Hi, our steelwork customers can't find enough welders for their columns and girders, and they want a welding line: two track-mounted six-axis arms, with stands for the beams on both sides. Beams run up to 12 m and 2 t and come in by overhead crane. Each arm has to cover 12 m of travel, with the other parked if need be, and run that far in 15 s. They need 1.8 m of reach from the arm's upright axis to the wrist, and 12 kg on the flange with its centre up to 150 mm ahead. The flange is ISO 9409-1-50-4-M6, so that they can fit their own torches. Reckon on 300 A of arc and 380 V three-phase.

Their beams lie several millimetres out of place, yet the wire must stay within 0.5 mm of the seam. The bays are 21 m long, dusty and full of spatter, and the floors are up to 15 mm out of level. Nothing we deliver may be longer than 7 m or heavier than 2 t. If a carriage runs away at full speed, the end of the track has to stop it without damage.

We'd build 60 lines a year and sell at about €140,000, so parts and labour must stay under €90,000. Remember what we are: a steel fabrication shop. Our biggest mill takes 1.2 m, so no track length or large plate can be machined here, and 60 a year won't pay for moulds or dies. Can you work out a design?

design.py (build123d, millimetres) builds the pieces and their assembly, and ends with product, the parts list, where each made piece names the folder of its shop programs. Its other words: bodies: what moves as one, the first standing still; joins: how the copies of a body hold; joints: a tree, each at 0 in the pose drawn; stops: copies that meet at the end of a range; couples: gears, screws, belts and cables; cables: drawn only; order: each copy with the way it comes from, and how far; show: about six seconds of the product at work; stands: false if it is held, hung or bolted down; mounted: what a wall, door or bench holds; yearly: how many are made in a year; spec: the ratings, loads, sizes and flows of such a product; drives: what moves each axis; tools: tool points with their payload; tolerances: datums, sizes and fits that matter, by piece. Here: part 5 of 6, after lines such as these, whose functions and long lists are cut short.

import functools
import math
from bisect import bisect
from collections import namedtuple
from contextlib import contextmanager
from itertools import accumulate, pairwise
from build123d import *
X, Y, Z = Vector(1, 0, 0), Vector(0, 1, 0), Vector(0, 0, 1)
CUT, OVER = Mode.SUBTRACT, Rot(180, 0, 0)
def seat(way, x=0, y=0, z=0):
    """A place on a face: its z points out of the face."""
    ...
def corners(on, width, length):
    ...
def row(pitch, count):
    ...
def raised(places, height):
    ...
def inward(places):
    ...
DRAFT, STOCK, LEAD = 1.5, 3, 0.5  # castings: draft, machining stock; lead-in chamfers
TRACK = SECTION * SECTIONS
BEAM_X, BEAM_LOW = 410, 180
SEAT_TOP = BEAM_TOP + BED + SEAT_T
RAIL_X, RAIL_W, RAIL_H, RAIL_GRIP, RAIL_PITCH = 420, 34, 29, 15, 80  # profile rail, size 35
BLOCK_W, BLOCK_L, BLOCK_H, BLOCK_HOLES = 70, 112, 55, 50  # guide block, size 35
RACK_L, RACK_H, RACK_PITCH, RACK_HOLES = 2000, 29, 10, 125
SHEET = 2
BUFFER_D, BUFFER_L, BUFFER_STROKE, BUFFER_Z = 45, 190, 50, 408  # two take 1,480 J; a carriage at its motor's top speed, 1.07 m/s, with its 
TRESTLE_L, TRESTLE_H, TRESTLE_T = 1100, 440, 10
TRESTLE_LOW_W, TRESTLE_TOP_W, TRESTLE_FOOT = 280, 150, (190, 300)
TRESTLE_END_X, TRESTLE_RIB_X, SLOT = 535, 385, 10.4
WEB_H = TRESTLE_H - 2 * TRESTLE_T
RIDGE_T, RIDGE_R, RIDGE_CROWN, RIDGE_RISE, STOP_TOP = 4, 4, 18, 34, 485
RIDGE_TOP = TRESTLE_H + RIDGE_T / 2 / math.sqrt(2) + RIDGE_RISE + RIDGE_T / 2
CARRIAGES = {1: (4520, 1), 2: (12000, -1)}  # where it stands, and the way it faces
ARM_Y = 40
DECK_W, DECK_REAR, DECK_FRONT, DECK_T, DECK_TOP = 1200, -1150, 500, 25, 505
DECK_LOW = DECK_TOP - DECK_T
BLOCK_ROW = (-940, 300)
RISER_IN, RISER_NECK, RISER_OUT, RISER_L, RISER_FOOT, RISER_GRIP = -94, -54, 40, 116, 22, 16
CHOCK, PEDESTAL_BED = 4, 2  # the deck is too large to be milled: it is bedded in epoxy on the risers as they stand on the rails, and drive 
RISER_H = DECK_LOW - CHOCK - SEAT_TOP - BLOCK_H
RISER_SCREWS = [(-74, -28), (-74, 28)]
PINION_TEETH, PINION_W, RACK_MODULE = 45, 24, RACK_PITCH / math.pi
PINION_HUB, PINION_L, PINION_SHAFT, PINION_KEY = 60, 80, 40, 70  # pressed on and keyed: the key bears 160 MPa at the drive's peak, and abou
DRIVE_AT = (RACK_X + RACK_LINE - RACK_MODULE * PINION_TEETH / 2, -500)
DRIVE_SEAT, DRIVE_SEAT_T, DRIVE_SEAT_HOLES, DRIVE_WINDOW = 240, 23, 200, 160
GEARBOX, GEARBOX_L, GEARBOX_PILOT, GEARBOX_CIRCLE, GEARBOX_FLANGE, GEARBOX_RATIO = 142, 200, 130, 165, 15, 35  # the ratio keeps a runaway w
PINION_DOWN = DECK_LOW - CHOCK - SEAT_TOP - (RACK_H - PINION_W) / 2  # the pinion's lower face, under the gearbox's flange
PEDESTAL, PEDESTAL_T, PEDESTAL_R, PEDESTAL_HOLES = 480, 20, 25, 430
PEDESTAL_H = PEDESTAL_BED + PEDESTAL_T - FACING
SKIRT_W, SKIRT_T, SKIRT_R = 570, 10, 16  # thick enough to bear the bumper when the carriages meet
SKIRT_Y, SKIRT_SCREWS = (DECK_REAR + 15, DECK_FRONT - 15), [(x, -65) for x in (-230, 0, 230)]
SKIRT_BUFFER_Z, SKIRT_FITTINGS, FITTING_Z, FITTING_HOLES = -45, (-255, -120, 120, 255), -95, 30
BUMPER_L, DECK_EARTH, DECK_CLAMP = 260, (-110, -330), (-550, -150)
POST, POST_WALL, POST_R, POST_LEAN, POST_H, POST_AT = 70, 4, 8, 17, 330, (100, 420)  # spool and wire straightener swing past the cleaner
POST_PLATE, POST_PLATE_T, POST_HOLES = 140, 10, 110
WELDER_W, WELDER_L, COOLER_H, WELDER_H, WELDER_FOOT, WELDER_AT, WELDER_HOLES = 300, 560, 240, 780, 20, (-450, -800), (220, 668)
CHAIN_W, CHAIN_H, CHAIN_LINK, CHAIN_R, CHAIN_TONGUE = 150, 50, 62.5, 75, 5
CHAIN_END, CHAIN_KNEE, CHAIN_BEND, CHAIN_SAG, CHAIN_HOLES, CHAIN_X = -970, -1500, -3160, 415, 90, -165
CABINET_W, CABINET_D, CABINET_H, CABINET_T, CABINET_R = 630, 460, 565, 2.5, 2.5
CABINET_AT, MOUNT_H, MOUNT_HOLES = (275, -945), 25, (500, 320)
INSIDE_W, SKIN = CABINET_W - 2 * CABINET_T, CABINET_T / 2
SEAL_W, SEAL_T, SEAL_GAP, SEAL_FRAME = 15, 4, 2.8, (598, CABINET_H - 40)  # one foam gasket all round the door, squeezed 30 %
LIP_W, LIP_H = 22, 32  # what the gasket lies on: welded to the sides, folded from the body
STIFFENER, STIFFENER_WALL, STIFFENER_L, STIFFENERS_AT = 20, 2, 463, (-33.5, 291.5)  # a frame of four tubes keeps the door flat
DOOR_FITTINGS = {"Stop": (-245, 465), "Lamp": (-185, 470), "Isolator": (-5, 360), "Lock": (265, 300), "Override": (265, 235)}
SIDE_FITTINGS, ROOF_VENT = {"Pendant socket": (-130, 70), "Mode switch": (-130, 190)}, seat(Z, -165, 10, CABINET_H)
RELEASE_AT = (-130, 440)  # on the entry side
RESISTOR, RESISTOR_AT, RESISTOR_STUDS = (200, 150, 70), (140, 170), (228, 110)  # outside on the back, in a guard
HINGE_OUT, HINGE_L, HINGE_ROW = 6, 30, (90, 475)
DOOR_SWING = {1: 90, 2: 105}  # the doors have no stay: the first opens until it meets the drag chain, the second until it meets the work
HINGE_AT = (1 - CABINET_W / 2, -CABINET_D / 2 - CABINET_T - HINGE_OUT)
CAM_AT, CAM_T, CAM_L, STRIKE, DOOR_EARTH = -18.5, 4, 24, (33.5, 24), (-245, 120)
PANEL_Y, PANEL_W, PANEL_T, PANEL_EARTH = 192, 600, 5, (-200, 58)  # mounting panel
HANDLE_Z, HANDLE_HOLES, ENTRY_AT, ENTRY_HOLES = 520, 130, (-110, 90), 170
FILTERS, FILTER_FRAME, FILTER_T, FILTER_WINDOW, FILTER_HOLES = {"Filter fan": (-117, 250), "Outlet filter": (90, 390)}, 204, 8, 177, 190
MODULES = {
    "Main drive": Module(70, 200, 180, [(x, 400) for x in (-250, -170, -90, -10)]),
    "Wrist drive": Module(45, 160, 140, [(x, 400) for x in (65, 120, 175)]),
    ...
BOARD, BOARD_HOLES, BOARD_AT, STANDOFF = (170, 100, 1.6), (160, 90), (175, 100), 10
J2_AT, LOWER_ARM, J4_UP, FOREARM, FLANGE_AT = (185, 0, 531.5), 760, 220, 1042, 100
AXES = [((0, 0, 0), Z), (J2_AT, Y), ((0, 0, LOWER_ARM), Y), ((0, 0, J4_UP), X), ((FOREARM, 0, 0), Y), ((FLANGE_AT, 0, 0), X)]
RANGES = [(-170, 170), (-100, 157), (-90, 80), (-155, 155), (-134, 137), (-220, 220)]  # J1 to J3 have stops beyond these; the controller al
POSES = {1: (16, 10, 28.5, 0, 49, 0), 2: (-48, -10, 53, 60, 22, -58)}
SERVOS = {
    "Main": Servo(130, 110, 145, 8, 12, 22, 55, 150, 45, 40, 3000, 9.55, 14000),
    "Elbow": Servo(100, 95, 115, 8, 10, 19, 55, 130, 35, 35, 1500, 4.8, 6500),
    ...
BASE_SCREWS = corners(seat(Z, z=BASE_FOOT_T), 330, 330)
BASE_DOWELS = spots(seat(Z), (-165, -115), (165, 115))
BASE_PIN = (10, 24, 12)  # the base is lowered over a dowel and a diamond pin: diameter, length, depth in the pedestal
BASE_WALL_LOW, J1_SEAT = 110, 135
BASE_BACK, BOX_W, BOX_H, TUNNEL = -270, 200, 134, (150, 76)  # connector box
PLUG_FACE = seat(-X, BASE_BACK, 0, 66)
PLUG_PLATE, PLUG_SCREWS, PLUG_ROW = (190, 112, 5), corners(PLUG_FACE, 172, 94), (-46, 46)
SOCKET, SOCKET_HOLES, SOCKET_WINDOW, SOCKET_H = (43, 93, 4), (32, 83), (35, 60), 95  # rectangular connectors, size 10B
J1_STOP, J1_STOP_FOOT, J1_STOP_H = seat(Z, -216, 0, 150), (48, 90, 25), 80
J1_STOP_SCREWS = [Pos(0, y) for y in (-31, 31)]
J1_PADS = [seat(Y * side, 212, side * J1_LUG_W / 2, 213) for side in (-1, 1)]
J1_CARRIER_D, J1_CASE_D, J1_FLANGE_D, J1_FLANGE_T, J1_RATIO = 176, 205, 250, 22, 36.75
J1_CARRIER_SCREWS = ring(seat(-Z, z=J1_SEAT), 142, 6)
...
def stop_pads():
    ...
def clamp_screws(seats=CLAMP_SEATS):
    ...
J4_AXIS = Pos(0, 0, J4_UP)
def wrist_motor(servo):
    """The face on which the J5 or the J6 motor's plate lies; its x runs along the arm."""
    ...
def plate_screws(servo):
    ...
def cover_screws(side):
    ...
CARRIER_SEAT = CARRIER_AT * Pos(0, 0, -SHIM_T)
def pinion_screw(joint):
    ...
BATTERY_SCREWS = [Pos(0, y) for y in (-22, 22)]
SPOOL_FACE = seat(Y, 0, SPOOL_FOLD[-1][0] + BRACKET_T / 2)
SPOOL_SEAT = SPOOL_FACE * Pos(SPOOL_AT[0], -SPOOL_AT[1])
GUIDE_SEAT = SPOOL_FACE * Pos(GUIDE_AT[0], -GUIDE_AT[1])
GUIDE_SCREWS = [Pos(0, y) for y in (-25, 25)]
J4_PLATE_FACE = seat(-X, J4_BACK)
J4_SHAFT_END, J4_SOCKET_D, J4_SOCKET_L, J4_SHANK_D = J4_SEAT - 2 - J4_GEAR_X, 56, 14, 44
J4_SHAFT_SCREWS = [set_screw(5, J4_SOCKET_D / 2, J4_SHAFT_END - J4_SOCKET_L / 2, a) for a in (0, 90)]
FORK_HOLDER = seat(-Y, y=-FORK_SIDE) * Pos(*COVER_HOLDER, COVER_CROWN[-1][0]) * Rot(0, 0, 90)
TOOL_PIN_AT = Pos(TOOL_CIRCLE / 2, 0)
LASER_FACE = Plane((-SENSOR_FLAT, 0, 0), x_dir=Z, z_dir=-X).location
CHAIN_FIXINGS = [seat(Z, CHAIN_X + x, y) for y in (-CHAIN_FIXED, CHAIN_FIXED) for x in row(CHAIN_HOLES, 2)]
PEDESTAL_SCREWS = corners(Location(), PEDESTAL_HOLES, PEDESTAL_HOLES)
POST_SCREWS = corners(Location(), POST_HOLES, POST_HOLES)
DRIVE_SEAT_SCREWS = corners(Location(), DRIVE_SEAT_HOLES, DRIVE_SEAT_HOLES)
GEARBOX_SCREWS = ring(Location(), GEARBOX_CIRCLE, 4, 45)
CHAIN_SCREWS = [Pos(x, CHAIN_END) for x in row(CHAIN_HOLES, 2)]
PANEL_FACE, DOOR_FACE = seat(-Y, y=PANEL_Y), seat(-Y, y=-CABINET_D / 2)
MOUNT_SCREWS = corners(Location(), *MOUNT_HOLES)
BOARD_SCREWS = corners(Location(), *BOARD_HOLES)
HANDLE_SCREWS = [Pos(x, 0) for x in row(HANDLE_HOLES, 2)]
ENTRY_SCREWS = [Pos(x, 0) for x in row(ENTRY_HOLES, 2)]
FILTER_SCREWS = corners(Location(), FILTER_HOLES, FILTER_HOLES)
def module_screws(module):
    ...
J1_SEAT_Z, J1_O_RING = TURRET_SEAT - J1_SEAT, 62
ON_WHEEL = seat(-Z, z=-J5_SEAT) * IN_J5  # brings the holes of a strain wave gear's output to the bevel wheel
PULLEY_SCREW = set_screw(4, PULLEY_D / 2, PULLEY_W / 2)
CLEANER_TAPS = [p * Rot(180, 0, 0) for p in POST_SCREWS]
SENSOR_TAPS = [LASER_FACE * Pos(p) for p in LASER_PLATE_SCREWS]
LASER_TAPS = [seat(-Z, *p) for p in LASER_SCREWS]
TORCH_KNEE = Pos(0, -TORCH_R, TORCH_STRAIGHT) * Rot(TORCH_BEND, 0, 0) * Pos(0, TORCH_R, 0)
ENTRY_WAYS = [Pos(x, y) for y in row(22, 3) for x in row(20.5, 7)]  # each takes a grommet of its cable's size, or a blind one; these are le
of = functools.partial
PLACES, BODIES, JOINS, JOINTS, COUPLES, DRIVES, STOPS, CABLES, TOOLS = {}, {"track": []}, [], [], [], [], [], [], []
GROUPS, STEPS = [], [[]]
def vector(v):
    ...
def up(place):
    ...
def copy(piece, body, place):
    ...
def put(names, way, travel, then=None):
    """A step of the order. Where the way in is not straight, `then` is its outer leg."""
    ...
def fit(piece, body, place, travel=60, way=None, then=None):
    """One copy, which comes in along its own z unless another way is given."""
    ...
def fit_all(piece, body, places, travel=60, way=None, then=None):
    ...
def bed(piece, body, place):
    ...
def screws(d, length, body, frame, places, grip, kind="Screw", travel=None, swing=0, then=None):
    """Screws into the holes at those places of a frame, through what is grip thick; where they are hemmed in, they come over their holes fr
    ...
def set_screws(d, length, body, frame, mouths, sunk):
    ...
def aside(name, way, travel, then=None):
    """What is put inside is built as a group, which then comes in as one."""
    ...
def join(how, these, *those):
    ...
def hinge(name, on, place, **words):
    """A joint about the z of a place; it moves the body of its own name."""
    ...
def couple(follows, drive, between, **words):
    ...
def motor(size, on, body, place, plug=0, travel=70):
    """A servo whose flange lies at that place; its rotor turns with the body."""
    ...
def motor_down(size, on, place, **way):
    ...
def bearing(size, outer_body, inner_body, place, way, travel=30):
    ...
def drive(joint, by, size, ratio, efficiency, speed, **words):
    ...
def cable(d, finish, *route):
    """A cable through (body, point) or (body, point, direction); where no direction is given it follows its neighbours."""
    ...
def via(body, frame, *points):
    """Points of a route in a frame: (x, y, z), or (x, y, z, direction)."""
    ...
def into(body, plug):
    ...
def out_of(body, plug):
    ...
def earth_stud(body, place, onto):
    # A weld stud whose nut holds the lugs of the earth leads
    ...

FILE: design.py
def build_trestle(k, x, y, turned):
    place = Pos(x, y) * Rot(0, 0, turned)
    across = lambda at: place * seat(X, at - TRESTLE_T / 2, 0, TRESTLE_T)
    with aside(f"trestle {k}", Z, 600):
        feet = fit_all("Trestle foot", "track", [place * Pos(end * (TRESTLE_L - TRESTLE_FOOT[0]) / 2, 0) for end in (-1, 1)])
        web = fit("Trestle web", "track", place * seat(-Y, 0, TRESTLE_T / 2, TRESTLE_T), way=Z)
        ribs = fit_all("Trestle rib", "track", [across(end * TRESTLE_RIB_X) for end in (-1, 1)], WEB_H + 10, Z)
        top = fit("Trestle top", "track", place * Pos(0, 0, TRESTLE_H - TRESTLE_T))
        bar = fit("Trestle bar", "track", place * seat(-Y, 0, TRESTLE_T / 2, TRESTLE_H), way=Z)
        ridge = fit("Trestle ridge", "track", place * Pos(0, 0, RIDGE_TOP - RIDGE_T / 2))
        ends = [fit(piece, "track", across(end * TRESTLE_END_X), 40, up(across(0)) * end) for piece, end in (("Trestle stop end", -1), ("Trestle end", 1))]
    join("weld", [*feet, *ribs, *ends, top], web)
    join("weld", [*ribs, *ends, bar, ridge], top)
    for foot, rib, end in zip(feet, ribs, ends):
        join("weld", foot, rib, end)
    FEET.extend(feet)
    return ridge


def build_door(n, place, sides, shell, strike):
    """Hinged on the left and shut by a cam on the right. Returns the terminals on its back."""
    body, leaf, key = f"carriage {n}", f"door {n}", f"door lock {n}"
    door, hinges = place * DOOR_FACE, [place * Pos(*HINGE_AT, z) for z in HINGE_ROW]
    stop, lamp, isolator, lock, override = (door * Pos(at) for at in DOOR_FITTINGS.values())
    with aside(f"door {n}", -Z, STRIKE[1] / 2 + 13, up(door) * 120):
        sheet = fit("Cabinet door", leaf, door)
        for at in hinges:
            fixed, moving = put([copy("Hinge pin half", body, at), copy("Hinge door half", leaf, at)], up(door), 20)
            join("weld", moving, sheet)
            join("weld", fixed, sides[-1])
        frame, apart = door * Pos(*STIFFENERS_AT, -STIFFENER / 2), (STIFFENER_L + STIFFENER) / 2
        for way, places in ((Y, [(side * apart, 0) for side in (-1, 1)]), (X, [(0, side * (apart - STIFFENER)) for side in (-1, 1)])):
            join("weld", fit_all("Door stiffener", leaf, [frame * seat(way, *p) for p in places], 30, -up(door)), sheet)
        EARTHS["door", n] = earth_stud(leaf, door * Pos(DOOR_EARTH) * OVER, sheet)
        seal = fit("Door seal", leaf, door * Pos(0, CABINET_H / 2) * OVER, 30)
        join("glue", seal, sheet)
        fit("Stop collar", leaf, stop * Pos(0, 0, CABINET_T))
        for head, back, at, lift in (("Stop button", "Stop contacts", stop, 1.5), ("Isolator knob", "Isolator switch", isolator, 0), ("Power lamp", "Lock nut", lamp, 0), ("Override switch", "Lock nut", override, 0)):
            fit(head, leaf, at * Pos(0, 0, CABINET_T + lift), 20)
            fit(back, leaf, at * OVER, 20)
        face = lock * Pos(0, 0, CABINET_T)
        unit = put([copy("Door lock", leaf, face), copy("Lock core", key, face)], up(door), 30)
        fit("Lock nut", leaf, lock * OVER, 25)
        cam = fit("Lock cam", key, face * Pos(0, 0, CAM_AT), 10, -up(door))
        screws(5, 10, key, face, [seat(-Z, z=CAM_AT)], CAM_T, "Button screw")
    hinge(leaf, body, hinges[0] * OVER, range=[0, DOOR_SWING[n]], after={key: 90}, holds_by=[cam, strike])
    hinge(key, leaf, face, range=[0, 90], holds_by=unit)
    STOPS.append({"joint": leaf, "at": 0, "between": [seal, shell]})
    return {name: at * OVER * Pos(0, 0, deep) for name, at, deep in (("stop", stop, 46), ("lamp", lamp, 16 - CABINET_T), ("override", override, 16 - CABINET_T), ("isolator", isolator, 80))}


def build_cabinet(n, place):
    """Its entry side looks to the welding source. Returns the terminals by their names, and the holes of the cable entry."""
    body, out, across, inner = f"carriage {n}", up(place * DOOR_FACE) * CABINET_D, place.x_axis.direction, -CARRIAGES[n][1]
    outside = lambda side, at: place * seat(X * side, side * CABINET_W / 2, *at)
    entry, filters = outside(inner, ENTRY_AT), {name: outside(inner, at) for name, at in FILTERS.items()}
    sides, terminals = {}, {"cabinet": place, "fan": filters["Filter fan"] * seat(-Z, z=-76)}
    fit_all("Cabinet mount", body, [place * p for p in raised(MOUNT_SCREWS, -MOUNT_H)], 20)
    with aside(f"cabinet {n}", Z, 60):
        shell, panel = fit("Cabinet body", body, place), fit("Mounting panel", body, place, CABINET_W, across)
        for side, piece in ((inner, "Cabinet entry side"), (-inner, "Cabinet side")):
            sides[side] = fit(piece, body, place * seat(X, side * (CABINET_W - CABINET_T) / 2 - SKIN), way=across * side)
        join("weld", [panel, *sides.values()], shell)
        for side in (-1, 1):
            join("weld", fit("Cabinet lip", body, place * DOOR_FACE * Pos(side * (INSIDE_W - LIP_W) / 2, CABINET_H / 2, -SEAL_GAP - CABINET_T)), sides[side], shell)
        strike = fit("Lock strike", body, place * DOOR_FACE * Pos(INSIDE_W / 2, DOOR_FITTINGS["Lock"][1], CABINET_T + CAM_AT), 40, -across)
        join("weld", strike, sides[1])
        EARTHS["panel", n] = earth_stud(body, place * PANEL_FACE * Pos(PANEL_EARTH), panel)
        for handle in (outside(side, (0, HANDLE_Z)) for side in (-1, 1)):
            fit("Cabinet handle", body, handle)
            screws(5, 12, body, handle, inward(HANDLE_SCREWS), CABINET_T, travel=60, then=out)
        fit("Cable entry", body, entry)
        screws(5, 25, body, entry, ENTRY_SCREWS, 17)
        fit_all("Nut M5", body, [entry * p for p in raised(inward(ENTRY_SCREWS), CABINET_T)], 60, then=out)
        fit("Outlet filter", body, filters["Outlet filter"], 20)
        screws(4, 8, body, filters["Outlet filter"], inward(FILTER_SCREWS), CABINET_T, travel=60, then=out)
        fittings = {name: outside(-inner, at) for name, at in SIDE_FITTINGS.items()} | {"Brake release switch": outside(inner, RELEASE_AT), "Vent plug": place * ROOF_VENT}
        for name, at in fittings.items():
            fit(name, body, at, 20)
            fit("Lock nut", body, at * Pos(0, 0, -CABINET_T) * OVER, 60, then=out)
            terminals[name] = at * seat(-Z, z=-16)
        guard = place * seat(Y, inner * RESISTOR_AT[0], CABINET_D / 2, RESISTOR_AT[1])
        join("weld", fit_all("Guard stud", body, corners(guard, *RESISTOR_STUDS), 15), shell)
        guard *= Pos(0, 0, 1)  # it stands on the studs' flanges
        fit("Braking resistor", body, guard, 20)
        fit_all("Nut M6", body, raised(corners(guard, *RESISTOR_STUDS), 2), 15)
        terminals["Braking resistor"] = [guard * seat(X * inner, inner * RESISTOR[0] / 2, y, 40) for y in (-15, 15)]
    screws(8, 12, body, place, MOUNT_SCREWS, CABINET_T)
    for name, m in MODULES.items():
        places = [place * PANEL_FACE * Pos(at) for at in m.places]
        fit_all(name, body, places, CABINET_D)
        screws(5, 8, body, Location(), [at * p for at in places for p in module_screws(m)], 3)
        terminals[name] = [(at * Pos(0, 0.3 * m.h, m.d), at * Pos(0, -0.3 * m.h, m.d)) for at in places]
    board = place * PANEL_FACE * Pos(BOARD_AT)
    fit_all("Standoff", body, [board * p for p in BOARD_SCREWS], 10)
    fit("Brake board", body, board * Pos(0, 0, STANDOFF), CABINET_D)
    screws(3, 6, body, board, BOARD_SCREWS, STANDOFF + BOARD[2])
    fit("Filter fan", body, filters["Filter fan"], 90)
    screws(4, 8, body, filters["Filter fan"], inward(FILTER_SCREWS), CABINET_T, travel=60, then=out)
    terminals.update(build_door(n, place, sides, shell, strike), board=board * Pos(0, 0, STANDOFF + BOARD[2]))
    return terminals, [entry * p for p in ENTRY_WAYS]


Gear = namedtuple("Gear", "foot terminals entry welder_ends track_plug fittings cleaner")


def way_back(n):
    """How far a carriage runs until its rear risers meet the buffers."""
    at, facing = CARRIAGES[n]
    rear = BUFFER_L + RISER_L / 2 - STOCK * math.tan(math.radians(DRAFT)) - BLOCK_ROW[0]
    return round(rear - at if facing > 0 else TRACK - rear - at, 2)

def build_carriage(n):
    at, facing = CARRIAGES[n]
    body, pinion, rotor = f"carriage {n}", f"track pinion {n}", f"track rotor {n}"
    spot = lambda x, y, z=DECK_TOP: Pos(x, at + facing * y, z)
    faced = Rot(0, 0, 90 - 90 * facing)
    risers = [spot(side * RAIL_X, y, SEAT_TOP + BLOCK_H) * Rot(0, 0, 90 - 90 * side) for y in BLOCK_ROW for side in (1, -1)]
    legs = fit_all("Riser", body, risers)
    screws(8, 25, body, Location(), [r * p for r in risers for p in corners(Location(), BLOCK_HOLES, BLOCK_HOLES)], RISER_GRIP, travel=35)
    chocks = [bed("Riser chock", body, p) for p in raised(risers, RISER_H)]
    with aside(f"deck {n}", -X, 45, Z * 250):
        deck = fit("Deck", body, spot(0, 0, DECK_TOP - DECK_T / 2) * Rot(90 - 90 * facing, 0, 0))
        fit("Earth bolt", body, spot(*DECK_EARTH), 15)
        fit("Nut M6", body, spot(*DECK_EARTH, DECK_TOP + 3), 15)
        EARTHS["deck", n] = spot(*DECK_EARTH, DECK_TOP + 14)
        skirts = [spot(0, y, DECK_LOW) * faced * Rot(0, 0, turned) for y, turned in zip(SKIRT_Y, (180, 0))]
        for skirt, buffer in zip(skirts, ("Skirt pad", "Carriage bumper")):
            fit("Skirt", body, skirt, way=-Z)
            screws(12, 30, body, skirt, [seat(-Z, *p) for p in SKIRT_SCREWS], SKIRT_T)
            fit(buffer, body, skirt * seat(Y, z=SKIRT_BUFFER_Z), 25)
            fit("Nut M12", body, skirt * seat(-Y, 0, -SKIRT_T, SKIRT_BUFFER_Z), 20)
        seat_at = spot(*DRIVE_AT, DECK_LOW - CHOCK)  # it is bedded with the pinion set square to the rack
        join("glue", bed("Drive seat chock", body, seat_at), deck)
        fit("Drive seat", body, seat_at, way=-Z)
        screws(12, 50, body, seat_at, DRIVE_SEAT_SCREWS, CHOCK + DECK_T)
        down = seat_at * OVER
        gearbox = put([copy("Track gearbox", body, down), copy("Track gearbox output", pinion, down), copy("Track gearbox input", rotor, down)], Z, 170)
        screws(10, 35, body, down, GEARBOX_SCREWS, DRIVE_SEAT_T)
        wheel = fit("Track pinion", pinion, down * Pos(0, 0, PINION_DOWN - PINION_W), PINION_L + 5)
        join("press", wheel, gearbox[1])
        fit("Pinion washer", pinion, down * Pos(0, 0, PINION_DOWN), 10)
        screws(12, 30, pinion, down, [Pos(0, 0, PINION_DOWN)], 5)
    for chock, leg in zip(chocks, legs):
        join("glue", chock, leg)
    screws(12, 50, body, Location(), [r * Pos(*p, RISER_H) for r in risers for p in RISER_SCREWS], CHOCK + DECK_T)
    fittings = [Pos(x, 0) * skirt * seat(Y, z=FITTING_Z) for skirt, x in zip(skirts, (SKIRT_FITTINGS[1], SKIRT_FITTINGS[0]))]
    for fitting, place in zip(("Lubricator", "Limit switch"), fittings):
        fit(fitting, body, place)
        screws(5, 8, body, place, [Pos(dx, 0) for dx in row(FITTING_HOLES, 2)], 3, travel=90)
    servo, track_plug = motor("Main", body, rotor, down * Pos(0, 0, -GEARBOX_L), 180)
    motor_down("Main", body, down * Pos(0, 0, -GEARBOX_L))
    hinge(pinion, body, down)
    rack = RACK_AT[min(RACK_AT, key=lambda y: abs(y - seat_at.position.Y))]
    couple(pinion, f"track {n}", [wheel, rack], ratio=360 / (PINION_TEETH * RACK_PITCH))
    couple(rotor, pinion, [gearbox[2], gearbox[1]], ratio=GEARBOX_RATIO, unit=True)
    drive(f"track {n}", servo, "Main", GEARBOX_RATIO * 2000 / (RACK_MODULE * PINION_TEETH), 0.9, 1000)

    # Its whole travel is free once the other carriage has gone back to its own buffers.
    other = 3 - n
    ahead = round(facing * (CARRIAGES[2][0] - CARRIAGES[1][0] - 2 * (SKIRT_Y[1] + BUMPER_L)) + way_back(other), 2)
    JOINTS.append({"name": f"track {n}", "type": "slide", "on": "track", "moves": body, "at": vector(risers[0].position - Z * (BLOCK_H - RAIL_H / 2)), "axis": [0, 1, 0], "range": sorted((way_back(n), ahead)), "after": {f"track {other}": way_back(other)}})
    STOPS.extend([{"joint": f"track {n}", "at": way_back(n), "between": [legs[0], END_BUFFERS[-facing, 1]]}, {"joint": f"track {n}", "at": ahead, "between": [f"Carriage bumper-{n}", f"Carriage bumper-{other}"]}])

    chain = spot(CHAIN_X, 0, 0) * faced
    # The chain is unrolled into the tray
    STEPS[-1].append({"put": [copy(f"Drag chain {n} lower run", "track", chain), copy(f"Drag chain {n} loop", body, chain)], "in_place": "threaded"})
    screws(6, 16, body, chain * Pos(0, 0, DECK_TOP), CHAIN_SCREWS, CHAIN_TONGUE)
    fixings = [Pos(0, TRACK / 2, BEAM_LOW) * p for p in CHAIN_FIXINGS if p.position.Y * facing < 0]
    screws(6, 16, "track", Location(), fixings, SHEET + CHAIN_TONGUE)
    fit_all("Nut M6", "track", inward(fixings), 15)
    fit("Bundle clamp", body, spot(*DECK_CLAMP))
    screws(6, 16, body, Location(), clamp_screws([spot(*DECK_CLAMP)]), 6, travel=60)
    join("glue", bed("Pedestal bed", body, spot(0, ARM_Y)), deck)
    with aside(f"pedestal {n}", Z, 60):  # its pins are pressed in on the bench
        pedestal = fit("Pedestal", body, spot(0, ARM_Y, DECK_TOP + PEDESTAL_BED))
        first, second = (spot(0, ARM_Y, DECK_TOP + PEDESTAL_H) * p for p in raised(BASE_DOWELS, -BASE_PIN[2]))
        pins = {"Dowel 10x24": first, "Base diamond pin": Plane(second.position, x_dir=first.position - second.position, z_dir=Z).location}
        join("press", [fit(pin, body, at, 20) for pin, at in pins.items()], pedestal)
    screws(12, 45, body, spot(0, ARM_Y), PEDESTAL_SCREWS, PEDESTAL_BED + PEDESTAL_T)

    welder = spot(*WELDER_AT) * faced
    ends = [welder * Rot(0, 0, a) * seat(-Y, y=-WELDER_L / 2) for a in (0, 180)]
    put([copy("Water cooler", body, welder), copy("Welding source", body, welder), *(copy("Welder end panel", body, e) for e in ends)], Z, 100)
    screws(8, 40, body, welder, corners(Location(), *WELDER_HOLES), WELDER_FOOT)
    terminals, entry = build_cabinet(n, spot(*CABINET_AT, DECK_TOP + MOUNT_H) * faced)
    stand = spot(0, 0) * faced * Pos(POST_AT)
    post = stand * Pos(0, 0, POST_PLATE_T) * Rot(-POST_LEAN, 0, 0)
    with aside(f"cleaner {n}", Z, 40):
        foot, column = fit("Cleaner plate", body, stand), fit("Cleaner post", body, post)
        join("weld", column, foot, fit("Cleaner plate", body, post * Pos(0, 0, POST_H)))
    screws(10, 25, body, stand, POST_SCREWS, POST_PLATE_T, swing=50)
    head = post * Pos(0, 0, POST_H + POST_PLATE_T)
    fit("Torch cleaner", body, head)
    screws(10, 25, body, head, CLEANER_TAPS, POST_PLATE_T)
    return Gear(spot(0, ARM_Y, DECK_TOP + PEDESTAL_H), terminals, entry, ends, track_plug, fittings, head)


def mount_arm(n, gear):
    """Base and turret are screwed to the pedestal, and the arm is built up and dressed on them."""
    arm = build_arm(n, gear.foot)
    wire_cabinet(n, gear.terminals)
    wire_arm(n, arm, gear, *wire_carriage(n, arm, gear))


Arm = namedtuple("Arm", "bodies frames plugs sockets guide grip")


def arm_frames(foot, angles):
    """Base, turret, lower arm, elbow, forearm, wrist and flange in a pose."""
    frames = [foot]
    for (offset, axis), angle in zip(AXES, angles):
        frames.append(frames[-1] * Pos(offset) * Rot(*(axis * angle)))
    return frames


def grease_plugs(body, frame, ports):
    for port in ports:
        fit("Grease plug", body, frame * port, 15)


def cyclo_joint(joint, n, bodies, frames, plugs):
    """J2 or J3: reducer, seal and motor in their barrel."""
    c, rotor = CYCLO[joint], f"J{joint} rotor {n}"
    held, frame = (bodies[1], frames[1]) if joint == 2 else (bodies[3], frames[3])
    place = frame * barrel_seat(joint, y=c.seat)
    output = frames[2] * hub_seat(joint, -Y, c.seat)
    with aside(f"J{joint} reducer {n}", up(place), 140):
        parts = put([copy(f"J{joint} reducer case", held, place), copy(f"J{joint} reducer output", bodies[2], output), copy(f"J{joint} reducer input", rotor, place)], up(place), 60)
        fit(f"J{joint} O-ring", held, place * Pos(0, 0, 5 - c.depth), 70, -up(place))
        join("press", fit("Hub diamond pin", bodies[2], frames[2] * output_dowel(joint) * Pos(0, 0, -OUTPUT_DOWEL[2]), 20), parts[1])
    screws(*CYCLO_SCREW[joint], held, frame, case_screws(joint), c.flange_t, travel=55)
    back = frame * barrel_seat(joint, y=c.back)
    join("press", fit("Input lip seal", held, back * Pos(0, 0, 4), 20, -up(back)), HOUSINGS[joint, n])
    servo, plugs[joint] = motor(c.motor, held, rotor, back, 180)
    motor_down(c.motor, held, back, travel=290, then=up(frame) * 500)
    grease_plugs(held, frame, barrel_ports(joint))
    couple(rotor, bodies[joint], [parts[2], parts[1]], ratio=-c.ratio if joint == 2 else c.ratio, unit=True)
    drive(bodies[joint], servo, c.motor, c.ratio, 0.8, c.speed)


def link_to_reducer(joint, n, bodies, frames):
    c = CYCLO[joint]
    screws(c.out_screw, {12: 40, 10: 35}[c.out_screw], bodies[2], frames[2], output_screws(joint), c.wall, travel=210, then=Z * 1000)
    fit(f"J{joint} hub cover", bodies[2], frames[2] * hub_seat(joint, -Y, ARM_OUTSIDE))
    screws(5, 10, bodies[2], frames[2], hub_screws(joint), HUB_COVER_T, "Button screw")


def hose_holder(body, place, piece="Hose guide"):
    fit(piece, body, place, 20)
    screws(5, 12, body, place, [Location()], HOLDER_T, travel=40)


def pulley(shaft, body, place, kind="Plain pulley"):
    name = fit(f"{kind} bore {shaft}", body, place, 20)
    set_screws(4, 8, body, place, [PULLEY_SCREW], PULLEY_D / 2 - (shaft / 2 - 1) - 8)
    return name


def belt_drive(joint, size, n, body, fork, follows, driven):
    """The J5 or J6 motor on its plate, and the belt to the pulley on the wrist's axis."""
    s, rotor, face = SERVOS[size], f"J{joint} rotor {n}", fork * wrist_motor(size)
    side, height = WRIST_MOTORS[size]
    with aside(f"J{joint} motor {n}", up(face), 140):
        fit(f"J{joint} motor plate", body, face)
        servo, plug = motor(size, body, rotor, face, 180, 30)
        screws(s.screw, {4: 10, 5: 12}[s.screw], body, face * OVER, motor_screws(Location(), size), s.flange)
        driver = pulley(s.shaft, rotor, face * Pos(0, 0, PULLEY_AT - FORK_SIDE), "Pulley")
    screws(4, 12, body, fork, plate_screws(size), MOTOR_PLATE_T)
    belt = copy("Toothed belt", body, fork * Plane(Y * side * (PULLEY_AT + PULLEY_W / 2), x_dir=(wrist_motor(size).position.X, 0, height), z_dir=Y * side).location)
    # The belt is slipped over its pulleys while the motor plate is slack
    STEPS[-1].append({"put": [belt], "in_place": "wound"})
    couple(rotor, follows, [driver, driven], belt=belt)
    cover = fork * seat(Y * side, y=side * FORK_SIDE)
    if side > 0:
        fit("Left belt cover", body, cover)
    else:
        with aside(f"right belt cover {n}", up(cover), 60):
            fit("Right belt cover", body, cover)
            hose_holder(body, fork * FORK_HOLDER)
            fit("Nut M5", body, fork * FORK_HOLDER * Pos(0, 0, -COVER_WALL) * OVER, 30)
    screws(4, 16, body, fork, cover_screws(side), COVER_BOSS, travel=40)
    return servo, plug


def build_arm(n, foot):
    frames, plugs = arm_frames(foot, POSES[n]), {}
    bodies = [f"carriage {n}", *(f"J{joint} of arm {n}" for joint in range(1, 7))]
    for joint, ((_, axis), limits, angle) in enumerate(zip(AXES, RANGES, POSES[n]), 1):
        hinge(bodies[joint], bodies[joint - 1], frames[joint] * seat(axis, z=J1_SEAT + 40 if joint == 1 else 0, y=-60 if joint in (2, 3, 5) else 0, x={4: J4_SEAT + 38, 6: J6_BEARING_AT + J6_BEARING[2] / 2 - FLANGE_AT}.get(joint, 0)), range=[a - angle for a in limits])
    base, turret, lower, elbow, forearm, wrist, flange = bodies
    fork, tool = frames[4] * Pos(FOREARM, 0), frames[6] * seat(X)

    with aside(f"base and turret {n}", Z, 100):
        HOUSINGS[2, n] = fit("Turret", turret, frames[1])
        for pad in J1_PADS:
            fit("Stop pad", turret, frames[1] * pad, 12)
        join("press", fit("J1 lip seal", turret, frames[1] * seat(-Z, z=J1_ROOM_Z[1] + J1_SEAL[2]), 80), HOUSINGS[2, n])
        centre, rotor = f"J1 centre gear {n}", f"J1 rotor {n}"
        with aside(f"J1 reducer {n}", -Z, 80):
            place = frames[1] * Pos(0, 0, J1_SEAT)
            parts = put([copy("J1 reducer case", turret, place), copy("J1 reducer carrier", base, foot * Pos(0, 0, J1_SEAT)), copy("J1 centre gear", centre, place * Rot(0, 0, 180 / J1_TEETH[1]))], Z, 60)
            fit("J1 O-ring", turret, place * Pos(0, 0, J1_O_RING), 50)
        screws(10, 40, turret, frames[1], J1_CASE_SCREWS, J1_FLANGE_T)
        with aside(f"base {n}", -Z, 100):
            fit("Base", base, foot)
            fit("Base O-ring", base, foot * Pos(0, 0, J1_SEAT - PAD_GROOVE[1] + PAD_RING[1] / 2), 70)
        screws(12, 45, base, foot, J1_CARRIER_SCREWS, J1_SEAT - BASE_WALL_LOW, travel=140)
        with aside(f"cable tube {n}", -Z, 280):
            fit("Cable tube", base, foot * Pos(0, 0, BASE_WALL_LOW))
            fit("Tube O-ring", base, foot * Pos(0, 0, BASE_WALL_LOW + TUBE_RING_AT), TUBE_L)
        grease_plugs(turret, frames[1], J1_PORTS)
        screws(5, 16, base, foot, TUBE_SCREWS, TUBE_FLANGE_T, travel=130)
        fit("J1 stop", base, foot * J1_STOP, 70, foot.x_axis.direction * -1)
        screws(12, 45, base, foot * J1_STOP, J1_STOP_SCREWS, J1_STOP_FOOT[2], travel=70)
        plate = foot * PLUG_FACE
        with aside(f"plug plate {n}", up(plate), 70):
            EARTHS["arm", n] = earth_stud(base, plate * Pos(0, 42, PLUG_PLATE[2]), fit("Plug plate", base, plate))
            sockets = [plate * Pos(x, 0, PLUG_PLATE[2]) for x in PLUG_ROW]
            fit_all("Harness socket", base, sockets, 35)
            screws(4, 8, base, Location(), [p for at in sockets for p in corners(at, *SOCKET_HOLES)], SOCKET[2], travel=100)
            fit("Encoder battery", base, plate, way=-up(plate))
            screws(4, 12, base, plate, BATTERY_SCREWS, PLUG_PLATE[2])
        screws(5, 16, base, foot, PLUG_SCREWS, PLUG_PLATE[2])
    screws(16, 50, base, foot, BASE_SCREWS, 0, travel=120, swing=250)

    down = frames[1] * J1_MOTOR * OVER
    with aside(f"J1 motor {n}", Z, 80):
        servo, plugs[1] = motor("Main", turret, rotor, down)
        place = down * Pos(0, 0, J1_MOTOR.position.Z - J1_GEAR_Z - J1_GEAR_W)
        pinion = fit("J1 pinion", rotor, place, 50)
        set_screws(6, 8, rotor, place, [pinion_screw(1)], 1)
    motor_down("Main", turret, down)
    hinge(centre, turret, frames[1] * Pos(0, 0, J1_SEAT + 50))
    couple(centre, turret, [parts[2], parts[1]], ratio=J1_RATIO, unit=True)
    couple(rotor, centre, [pinion, parts[2]], ratio=J1_TEETH[1] / J1_TEETH[0])
    drive(turret, servo, "Main", J1_RATIO * J1_TEETH[1] / J1_TEETH[0], 0.8, 190)

    cyclo_joint(2, n, bodies, frames, plugs)
    right = up(frames[2] * seat(-Y))
    with aside(f"lower arm {n}", right, 80):
        link = fit("Lower arm", lower, frames[2])
        for pad in stop_pads():
            fit("Stop pad", lower, frames[2] * pad, 12)
        join("snap", fit_all("Port bush", lower, [frames[2] * seat(Y, PORT_X, -94, z) for z in ARM_PORTS], 30), link)
        fit_all("Bundle clamp", lower, [frames[2] * p for p in CLAMP_SEATS])
        screws(6, 16, lower, frames[2], clamp_screws(), 6, travel=60)
    link_to_reducer(2, n, bodies, frames)

    axis4 = frames[3] * J4_AXIS
    ahead = axis4.x_axis.direction
    with aside(f"elbow {n}", -right, 80):
        HOUSINGS[3, n] = fit("Elbow housing", elbow, frames[3])
        cyclo_joint(3, n, bodies, frames, plugs)
        shaft, rotor = f"J4 gear {n}", f"J4 rotor {n}"
        place, gear_at = axis4 * seat(X, J4_SEAT), axis4 * seat(X, J4_GEAR_X) * Rot(0, 0, 180 / J4_TEETH[1])
        with aside(f"forearm {n}", ahead, 190):
            fit("Forearm", forearm, frames[4], 40, ahead)
            fit("Wrist fork", forearm, fork, 40, ahead)
            screws(6, 25, forearm, fork, FORK_SCREWS, FLANGE_T, travel=TUBE_FRONT - TUBE_REAR + 20)
            with aside(f"J4 strain wave gear {n}", -ahead, 30):
                parts = put([copy("J4 circular spline", elbow, place), copy("J4 gear output", forearm, frames[4] * seat(X, J4_SEAT)), copy("J4 wave generator", shaft, place)], ahead, 60)
                with aside(f"J4 gear shaft {n}", -ahead, 30):
                    gear = fit("J4 gear shaft", shaft, gear_at, 30, -ahead)
                    rings = bearing("6808", elbow, shaft, axis4 * J4_PLATE_FACE, -ahead)
                set_screws(5, 5, shaft, gear_at, J4_SHAFT_SCREWS, (J4_SOCKET_D - J4_WAVE_D) / 2 - 5)
                fit("J4 cable liner", forearm, frames[4] * seat(X, J4_OUTPUT_FACE), 200)
                screws(4, 12, forearm, frames[4], J4_LINER_SCREWS, J4_LINER_FLANGE[1])
            screws(6, 25, forearm, frames[4], J4_OUTPUT_SCREWS, J4_OUTPUT_GRIP, travel=40)
        screws(5, 20, elbow, axis4, J4_CASE_SCREWS, J4_SEAT - J4_WALL, travel=150)
        grease_plugs(elbow, axis4, J4_PORTS)
        join("press", fit("Sealing cap", elbow, frames[3] * NECK_PORT * Pos(0, 0, -LEAD), 20), HOUSINGS[3, n])
        first, second = raised(J4_DOWELS, -DOWEL_IN)
        pins = {"Dowel 4x14": first, "Diamond pin": Plane(second.position, x_dir=first.position - second.position, z_dir=-X).location}
        join("press", [fit(pin, elbow, axis4 * at, 12) for pin, at in pins.items()], HOUSINGS[3, n])
        plate = fit("J4 motor plate", elbow, axis4 * J4_PLATE_FACE, 30)  # on flange sealant
        screws(5, 25, elbow, axis4, J4_PLATE_SCREWS, J4_PLATE_T)
        place = axis4 * J4_MOTOR * Rot(0, 0, 180)
        with aside(f"J4 motor {n}", -ahead, 45):
            servo, plugs[4] = motor("Roll", elbow, rotor, place, 180)
            pinion_at = place * Pos(0, 0, J4_GEAR_X - J4_MOTOR.position.X)
            pinion = fit("J4 pinion", rotor, pinion_at, 40)
            set_screws(4, 8, rotor, pinion_at, [pinion_screw(4)], 0)
        motor_down("Roll", elbow, place)
    link_to_reducer(3, n, bodies, frames)
    join("glue", rings[0], plate)
    join("press", rings[1], gear)
    hinge(shaft, elbow, axis4 * seat(X, J4_SEAT + 13))
    couple(shaft, forearm, [parts[2], parts[1]], ratio=-J4_RATIO, unit=True)
    couple(rotor, shaft, [pinion, gear], ratio=-J4_TEETH[1] / J4_TEETH[0])
    drive(forearm, servo, "Roll", J4_RATIO * J4_TEETH[1] / J4_TEETH[0], 0.7, 400)

    left, pointing = fork.y_axis.direction, up(tool)
    wave5, wave6, wheel = f"J5 input {n}", f"J6 input {n}", f"J6 bevel wheel {n}"
    pin_at = J5_DOWEL * Pos(0, 0, J5_PIN[2]) * OVER  # the pins are pressed into wrist body and bevel wheel on the bench, and the gears slide over their heads
    with aside(f"wrist body {n}", pointing, 130):
        housing = fit("Wrist body", wrist, frames[5])
        join("press", fit("Wrist diamond pin", wrist, frames[5] * pin_at, 10), housing)
    place = fork * seat(Y, y=J5_SEAT)
    parts5 = put([copy("J5 circular spline", forearm, place), copy("J5 gear output", wrist, frames[5] * seat(Y, y=J5_SEAT)), copy("J5 wave generator", wave5, place)], -left, 50)
    screws(4, 16, forearm, fork, J5_CASE_SCREWS, WAVE_FLANGE_T)
    screws(5, 12, wrist, frames[5], J5_OUTPUT_SCREWS, J5_WEB, travel=135)
    axis5, axis6 = frames[5] * seat(Y), frames[5] * seat(X)
    join("press", [fit("Sealing cap", wrist, axis5 * Pos(0, 0, WHEEL_FLOOR)), fit("J6 cable liner", wrist, axis6)], housing)
    bevel_ratio = BEVEL_TEETH[1] / BEVEL_TEETH[0]
    carrier, wheel_at, crown_at = fork * CARRIER_AT, axis5 * Rot(0, 0, 180 / BEVEL_TEETH[0] - POSES[n][5] * bevel_ratio), tool * Pos(0, 0, -FLANGE_AT)
    with aside(f"J6 strain wave gear {n}", left, 70):
        fit("J6 gear carrier", forearm, carrier)
        place = fork * seat(-Y, y=-J5_SEAT)
        parts6 = put([copy("J6 circular spline", forearm, place), copy("J6 gear output", wheel, wheel_at * seat(-Z, z=-J5_SEAT)), copy("J6 wave generator", wave6, place)], left, 40)
        screws(4, 16, forearm, carrier, J6_CASE_SCREWS, WAVE_FLANGE_T)
        with aside(f"bevel wheel {n}", -left, 30):
            bevel_wheel = fit("J6 bevel wheel", wheel, wheel_at)
            join("press", fit("Wrist diamond pin", wheel, wheel_at * ON_WHEEL * pin_at, 10), bevel_wheel)
            side_rings = bearing("6812", wrist, wheel, wheel_at * Pos(0, 0, SIDE_BEARING_AT), left)
        screws(5, 20, wheel, wheel_at * ON_WHEEL, J5_OUTPUT_SCREWS, WHEEL_GRIP)
        fit("Carrier shim", forearm, fork * CARRIER_SEAT, 40, -left)
    screws(4, 16, forearm, carrier, CARRIER_SCREWS, CARRIER_T)
    with aside(f"J6 shaft {n}", pointing, 60):
        crown = fit("J6 crown gear", flange, crown_at)
        fit("Liner O-ring", flange, crown_at * Pos(0, 0, LINER_RING_AT), 15, -pointing)
        fit("Crown gear shim", flange, crown_at * Pos(0, 0, J6_BEARING_AT - SHIM_T), 20)
        rings = bearing("RA6008", wrist, flange, crown_at * Pos(0, 0, J6_BEARING_AT), pointing)
        join("press", [rings[1], fit("Diamond pin", flange, tool * J6_DOWEL * Pos(0, 0, -DOWEL_IN), 12)], crown)
        TOOLS.append({"on": fit("Tool flange", flange, tool, 30), "at": vector(tool.position), "payload_kg": 12})
        screws(4, 25, flange, tool, J6_OUTPUT_SCREWS, FLANGE_AT - J6_OUTPUT_FACE - TOOL_SINK, travel=35)
    fit("J6 bearing retainer", wrist, axis6 * Pos(0, 0, J6_SEAT), 40)
    screws(4, 16, wrist, axis6 * Pos(0, 0, J6_SEAT), RETAINER_SCREWS, RETAINER_T)
    join("glue", side_rings[0], housing)
    join("press", side_rings[1], bevel_wheel)
    grease_plugs(wrist, frames[5], WRIST_PORTS)
    hinge(wave5, forearm, fork * seat(-Y, y=J5_SEAT))
    hinge(wave6, forearm, fork * seat(Y, y=-J5_SEAT))
    hinge(wheel, wrist, axis5 * Pos(0, 0, SIDE_BEARING_AT + SIDE_BEARING[2] / 2))
    couple(wave5, wrist, [parts5[2], parts5[1]], ratio=WAVE_RATIOS[5], unit=True)
    couple(wheel, flange, [bevel_wheel, crown], ratio=-bevel_ratio)
    couple(wave6, wheel, [parts6[2], parts6[1]], ratio=-WAVE_RATIOS[6], unit=True)
    servo, plugs[5] = belt_drive(5, "Bend", n, forearm, fork, wave5, pulley(11, wave5, fork * seat(-Y, y=-PULLEY_AT)))
    drive(wrist, servo, "Bend", WAVE_RATIOS[5], 0.7, 400)
    servo, plugs[6] = belt_drive(6, "Twist", n, forearm, fork, wave6, pulley(11, wave6, fork * seat(Y, y=PULLEY_AT)))
    drive(flange, servo, "Twist", WAVE_RATIOS[6] * bevel_ratio, 0.7, 700, **{"with": wrist})

    join("press", fit("Dowel 6x12", flange, tool * TOOL_PIN_AT * Pos(0, 0, -6), 10), TOOLS[-1]["on"])
    fit("Shock sensor", flange, tool, 20)
    screws(6, 20, flange, tool, TOOL_SCREWS, 10, travel=120)
    laser = tool * LASER_FACE
    put([copy("Torch neck", flange, tool), copy("Gas nozzle", flange, tool * TORCH_KNEE * Pos(0, 0, TORCH_END))], pointing, 19, tool.x_axis.direction * 150)
    with aside(f"laser {n}", up(laser), 30):
        fit("Laser bracket", flange, laser)
        fit("Laser sensor", flange, laser * Pos(0, 0, LASER_PLATE_T))
        screws(5, 16, flange, laser * Pos(0, 0, LASER_PLATE_T), LASER_TAPS, LASER_PLATE_T)
    screws(5, 16, flange, tool, SENSOR_TAPS, LASER_PLATE_T)
    grip = laser * Pos(0, 0, LASER_PLATE_T) * LASER_HOLDER
    hose_holder(flange, grip, "Hose grip")
    hose_holder(forearm, frames[4] * FOREARM_HOLDER)
    hose_holder(elbow, frames[3] * ELBOW_HOLDER)
    fit("Bundle clamp", turret, frames[1] * TURRET_CLAMP)
    screws(6, 16, turret, frames[1], clamp_screws([TURRET_CLAMP]), 6, travel=60)

    with aside(f"feeder bracket {n}", -ahead, 40):
        join("weld", fit("Feeder bracket", elbow, frames[3]), fit("Feeder gusset", elbow, frames[3] * seat(-Y, y=BRACKET_T / 2), 40, -ahead))
    screws(8, 20, elbow, frames[3], FEEDER_PAD_SCREWS, BRACKET_T)
    fit("Wire feeder", elbow, frames[3] * FEEDER_AT, 60, -ahead)
    screws(6, 16, elbow, frames[3], FEEDER_SCREWS, BRACKET_T)
    pad = frames[1] * Pos(0, 0, J1_MOTOR.position.Z)
    spindle, guide, spool = pad * SPOOL_SEAT, pad * GUIDE_SEAT, f"spool {n}"
    with aside(f"spool holder {n}", Z, 40):
        fit("Spool bracket", turret, pad)
        braked = put([copy("Spool spindle", turret, spindle), copy("Spool hub", spool, spindle)], up(spindle), 60)
        screws(10, 25, turret, spindle, [seat(-Z)], BRACKET_T)
        fit("Wire straightener", turret, guide)
        screws(6, 16, turret, guide, inward(GUIDE_SCREWS), BRACKET_T)
    screws(8, 20, turret, frames[1], SPOOL_SCREWS, BRACKET_T)
    fit("Wire spool", spool, spindle * Pos(0, 0, SPINDLE_FLANGE), 130)
    fit("Spool nut", spool, spindle * Pos(0, 0, SPINDLE_FLANGE + SPOOL_W), 20)
    hinge(spool, turret, spindle * Pos(0, 0, WIRE_OUT), holds_by=braked)
    return Arm(bodies, frames, plugs, sockets, guide * seat(-Y, 0, -105, WIRE_OUT), grip)


MOTOR_CABLES = {1: 12, 2: 12, 3: 11, 4: 7, 5: 7, 6: 7}

def wire_arm(n, arm, gear, laser_lead, shock_lead):
    base, turret, lower, elbow, forearm, wrist, flange = (of(via, body, frame) for body, frame in zip(arm.bodies, arm.frames))
    rear, black = FOREARM + FORK_REAR, "black rubber"
    insert = BASE_BACK - PLUG_PLATE[2] + 20
    for (joint, d), (a, b) in zip(MOTOR_CABLES.items(), ((14, 0), (5, 14), (0, -6), (-11, -6), (-2, -17), (8, -14))):
        socket_y, socket_z = PLUG_ROW[joint > 3], PLUG_FACE.position.Z + row(18, 3)[joint % 3]
        route = base((insert, socket_y, socket_z, X), (-195, socket_y, socket_z, X), (-100, socket_y / 3 + b, 50 - a, X), (a, b, 115, Z)) + turret((a, b, 268, Z))
        if joint == 1:
            route += turret((36, 8, 345), (42, 4, 410))
        elif joint == 2:
            route += turret((12, 60, 370), (22, 130, 500))
        else:
            c, e = a * 0.9, (b + 10) * 0.9
            # The loop over the shoulder is long enough for the whole swing of J2
            route += turret((10 + a, b - 5, 380), (20 + a, b + 25, 520), (40 + a, b + 115, 690), (110 + a, b + 215, 800 - a), (190 + a, b + 150, 830 - a))
            route += lower((8 + c, -84, ARM_PORTS[0] + e, -Y), (8 + c, ARM_MID - 4 - e, ARM_PORTS[0] + 75, Z), (8 + c, ARM_MID - 4 - e, ARM_PORTS[1] - 75, Z), (8 + c, -84, ARM_PORTS[1] - e, Y), (c - 30, 0, ARM_PORTS[1] + 25 - e))
            route += elbow((c - 135, 85 + e, -75))
            if joint == 3:
                route += elbow((-150, 165, -20))
            else:
                route += elbow((c - 85, 100 + e, 85))
            if joint == 4:
                route += elbow((-55, 135, 190))
            elif joint > 4:
                y = 5 if joint == 5 else -5
                route += elbow((-20, 28 + y, 172), (J4_BACK - 15, y, J4_UP - 9.6, X), (J4_SEAT, y, J4_UP - 9.6, X)) + forearm((J4_OUTPUT_FACE + 30, y, -9.6, X), (rear - 40, 4 * y, 3 * y, X))
                route += forearm((rear + 12, 4.2 * y, 4 * y))
        cable(d, black, *route, *into(arm.bodies[min(joint if joint != 2 else 1, 4) if joint != 4 else 3], arm.plugs[joint]))
    for y in PLUG_ROW:  # each socket passes the battery on to the encoder cores of its three cables
        cable(3, "#b02820 rubber", *base((BASE_BACK + 50, y / 8, 90, X), (BASE_BACK + 68, y * 0.45, 92), (insert + 30, y * 0.8, 92, -X), (insert, y * 0.8, 92, -X)))

    (spool_x, spool_z), (guide_x, guide_z), pad = SPOOL_AT, GUIDE_AT, J1_MOTOR.position.Z
    line = SPOOL_FACE.position.Y + WIRE_OUT
    cable(1.2, "copper", *turret((spool_x - 115, line, pad + spool_z - 72), (guide_x + 14, line, pad + guide_z - 90), (guide_x, line, pad + guide_z - 50, Z)))
    rear_of_feeder, front_of_feeder = FEEDER_AT.position.X - FEEDER[0] / 2, FEEDER_AT.position.X + FEEDER[0] / 2
    cable(9, "#4a4644 plastic", *out_of(arm.bodies[1], arm.guide), *turret((-345, 175, 860), (-385, 115, 1060), (-490, 45, 1330)), *elbow((-790, 20, -230), (-645, 5, 65), (rear_of_feeder - 45, 0, J4_UP, X)))
    cable(TORCH_CABLE, black, *elbow((front_of_feeder + 50 - POWER_PIN_L, 0, J4_UP, X), (front_of_feeder + 50, 0, J4_UP, X), (J4_BACK - 15, 0, J4_UP + 5.5, X), (J4_SEAT, 0, J4_UP + 5.5, X)),
          *forearm((J4_OUTPUT_FACE + 30, 0, 5.5, X), (rear + 60, 0, -2, X), (FOREARM + FORK_THROAT, 0, 0, X), (FOREARM - 70, 0, TORCH_CABLE_BOW, X)), *wrist((J6_LINER_END, 0, 0, X)), *flange((SENSOR_L - 20, 0, 0, X)))
    facing, high, green = CARRIAGES[n][1], BUNDLE_D / 2 + 8, "#1c2420 rubber"
    through = lambda link, holder, *at: via(arm.bodies[link], arm.frames[link] * holder, at)
    # Between the clamps on deck and turret the bundle has the slack to wind round the base over the whole swing of J1
    slack = [(-560, 180, 130), (-420, 155, 280), (-370, -200, 220)] if n == 1 else [(-580, -110, 170), (-560, -470, 190), (-330, -460, 250)]
    bundle = base((DECK_CLAMP[0], facing * (DECK_CLAMP[1] - ARM_Y), high - PEDESTAL_H, Y * facing), *slack) + turret((-80, -230, 275)) + through(1, TURRET_CLAMP, 0, 0, high, Y)
    bundle += turret((235, -225, 390)) + lower((55, CLAMP_SEATS[0].position.Y - high, 20)) + [p for clamp in CLAMP_SEATS for p in through(2, clamp, 0, 0, high, Y)] + lower((0, CLAMP_SEATS[0].position.Y - high, 690, Z))
    hose = elbow((5, -240, 90)) + through(3, ELBOW_HOLDER, *HOLDER_RING, Y) + forearm((320, -165, 0)) + through(4, FOREARM_HOLDER, *HOLDER_RING, Y) + forearm((685, -125, 30))
    hose += through(4, Pos(FOREARM, 0) * FORK_HOLDER, *HOLDER_RING, -Y) + forearm((1060, -225, 85)) + via(arm.bodies[6], arm.grip * Pos(HOLDER_RING), (0, 30, 0, -Y), (0, -12, 0, -Y))
    cable(40, green, *out_of(arm.bodies[0], gear.welder_ends[1] * Pos(-70 * facing, 330, 72)), *bundle)
    cable(15, "#3a3430 rubber", bundle[-1], *elbow((-190, -150, -70), (-370, -70, 10), (-420, -30, 190), (rear_of_feeder + 25, -10, 290, -Z + X)))
    cable(8, "#c8b49a rubber", bundle[-1], *elbow((-10, -225, 70), (5, -165, 170), (0, -80, 235), (front_of_feeder, -42, 255, -X)))  # cooling water
    cable(HOSE_D, green, bundle[-1], *hose)
    cable(8, BUS, *laser_lead, *bundle, *hose, *flange((LASER_AT[0] - LASER[0] / 2 - 14, -SENSOR_FLAT - LASER_PLATE_T - LASER[2] / 2, LASER_AT[1] + 30, X)))
    cable(5, SAFETY, *shock_lead, *bundle, *hose, *flange((125, -52, 58), (90, -48, 66), (60, -28, 34, Y - Z)))


POWER, SIGNALS, SAFETY, BUS, EARTH = "black rubber", "#2458b8 rubber", "#4a4d52 rubber", "#2f8f3c rubber", "#9bb52c rubber"


def from_terminal(n, terminals, terminal):
    """Out of a terminal on the mounting panel, to the plane in front of all the modules."""
    body, at = f"carriage {n}", (terminals["cabinet"].inverse() * terminal).position
    return out_of(body, terminal) + via(body, terminals["cabinet"], (at.X, -18, at.Z))


def back(route):
    return [(body, at, *(-way for way in ways)) for body, at, *ways in route[::-1]]


def to_door(n, terminals, terminal, z):
    """From the cabinet to the door, in a loop that hangs beside the hinges."""
    leaf = f"door {n}"
    return via(f"carriage {n}", terminals["cabinet"], (-170, -60, z), (-165, -115, z - 110)) + via(leaf, terminals["cabinet"], (-185, -165, z)) + via(leaf, terminal, (0, 0, 40)) + into(leaf, terminal)


def wire_cabinet(n, terminals):
    body, leaving = f"carriage {n}", of(from_terminal, n, terminals)
    (filter_in, filter_out), (supply_out, supply_in), (computer_io, computer_bus), (safety_in, safety_out), (breakers_in, breakers_out), (fuses_in, fuses_out), (battery, _) = (
        terminals[name][0] for name in ("Mains filter", "Power supply", "Motion computer", "Safety controller", "Branch breakers", "Fuse block", "Track encoder battery"))
    (first_out, first_in), (second_out, second_in) = terminals["Contactor"]
    main, wrist, board = terminals["Main drive"], terminals["Wrist drive"], {name: terminals["board"] * Pos(place) for name, place in BOARD_PLUGS.items()}
    looped = lambda start, drives, pin: pairwise([start, *(top * Pos(0, pin) for top, _ in drives)])
    for d, finish, leads in (
        (8, POWER, [(filter_out, first_in), (first_out, second_in), (second_out, breakers_in), *looped(breakers_out, main[::-1], 16)]),
        (6, POWER, [(filter_out, breakers_in), (breakers_out, supply_in), *looped(breakers_out, wrist[::-1], 14)]),
        (6, "#b02820 rubber", pairwise(top * Pos(0, 7) for top, _ in main)),  # the main drives' common DC link
        (5, BUS, looped(computer_bus, (main + wrist)[::-1], 0)),
        (4, SIGNALS, [(supply_out, fuses_in), (fuses_out, computer_io), (fuses_out, computer_bus), (fuses_out, safety_in), (safety_out, computer_io), (battery, main[0][1]), *looped(fuses_out, (main + wrist)[::-1], -7)]),
        (4, SAFETY, [(safety_out, first_in * Pos(0, 7)), (safety_out, second_in * Pos(0, 7)), (safety_out, board["supply"]), *looped(safety_out, (main + wrist)[::-1], -14)]),
        (4, SIGNALS, [(low * Pos(0, 12), terminals["board"] * Pos(x, BRAKE_Y)) for (_, low), x in zip(main + wrist, BRAKE_ROW)]),
        (2, SIGNALS, [(low * Pos(0, -12), board["release"]) for _, low in main + wrist]),
    ):
        for start, end in leads:
            (first, near), (far, last) = leaving(start), back(leaving(end))
            cable(d, finish, first, (*near, far[1] - near[1]), (*far, far[1] - near[1]), last)
    on_wall = lambda name: via(body, terminals[name], (0, 0, 130), (0, 0, 50)) + into(body, terminals[name])
    cable(4, SIGNALS, *leaving(fuses_out), *on_wall("fan"))
    cable(5, BUS, *leaving(computer_bus), *on_wall("Pendant socket"))
    for name in SIDE_FITTINGS:
        cable(4, SAFETY, *leaving(safety_in), *on_wall(name))
    for d, start in ((4, fuses_out), (7, board["rescue"])):
        cable(d, SIGNALS, *leaving(start), *via(body, terminals["cabinet"], (120, -60, 200), (60, -110, 380)), *on_wall("Brake release switch"))
    cable(4, SAFETY, *leaving(safety_in), *to_door(n, terminals, terminals["override"] * Rot(0, -75, 0), 215))
    cable(12, POWER, *leaving(filter_in), *to_door(n, terminals, terminals["isolator"], 270))
    cable(5, SAFETY, *leaving(safety_in), *to_door(n, terminals, terminals["stop"], 400))
    cable(4, SIGNALS, *leaving(fuses_out), *to_door(n, terminals, terminals["lamp"], 410))
    cable(5, EARTH, *leaving(EARTHS["panel", n]), *to_door(n, terminals, EARTHS["door", n], 170))
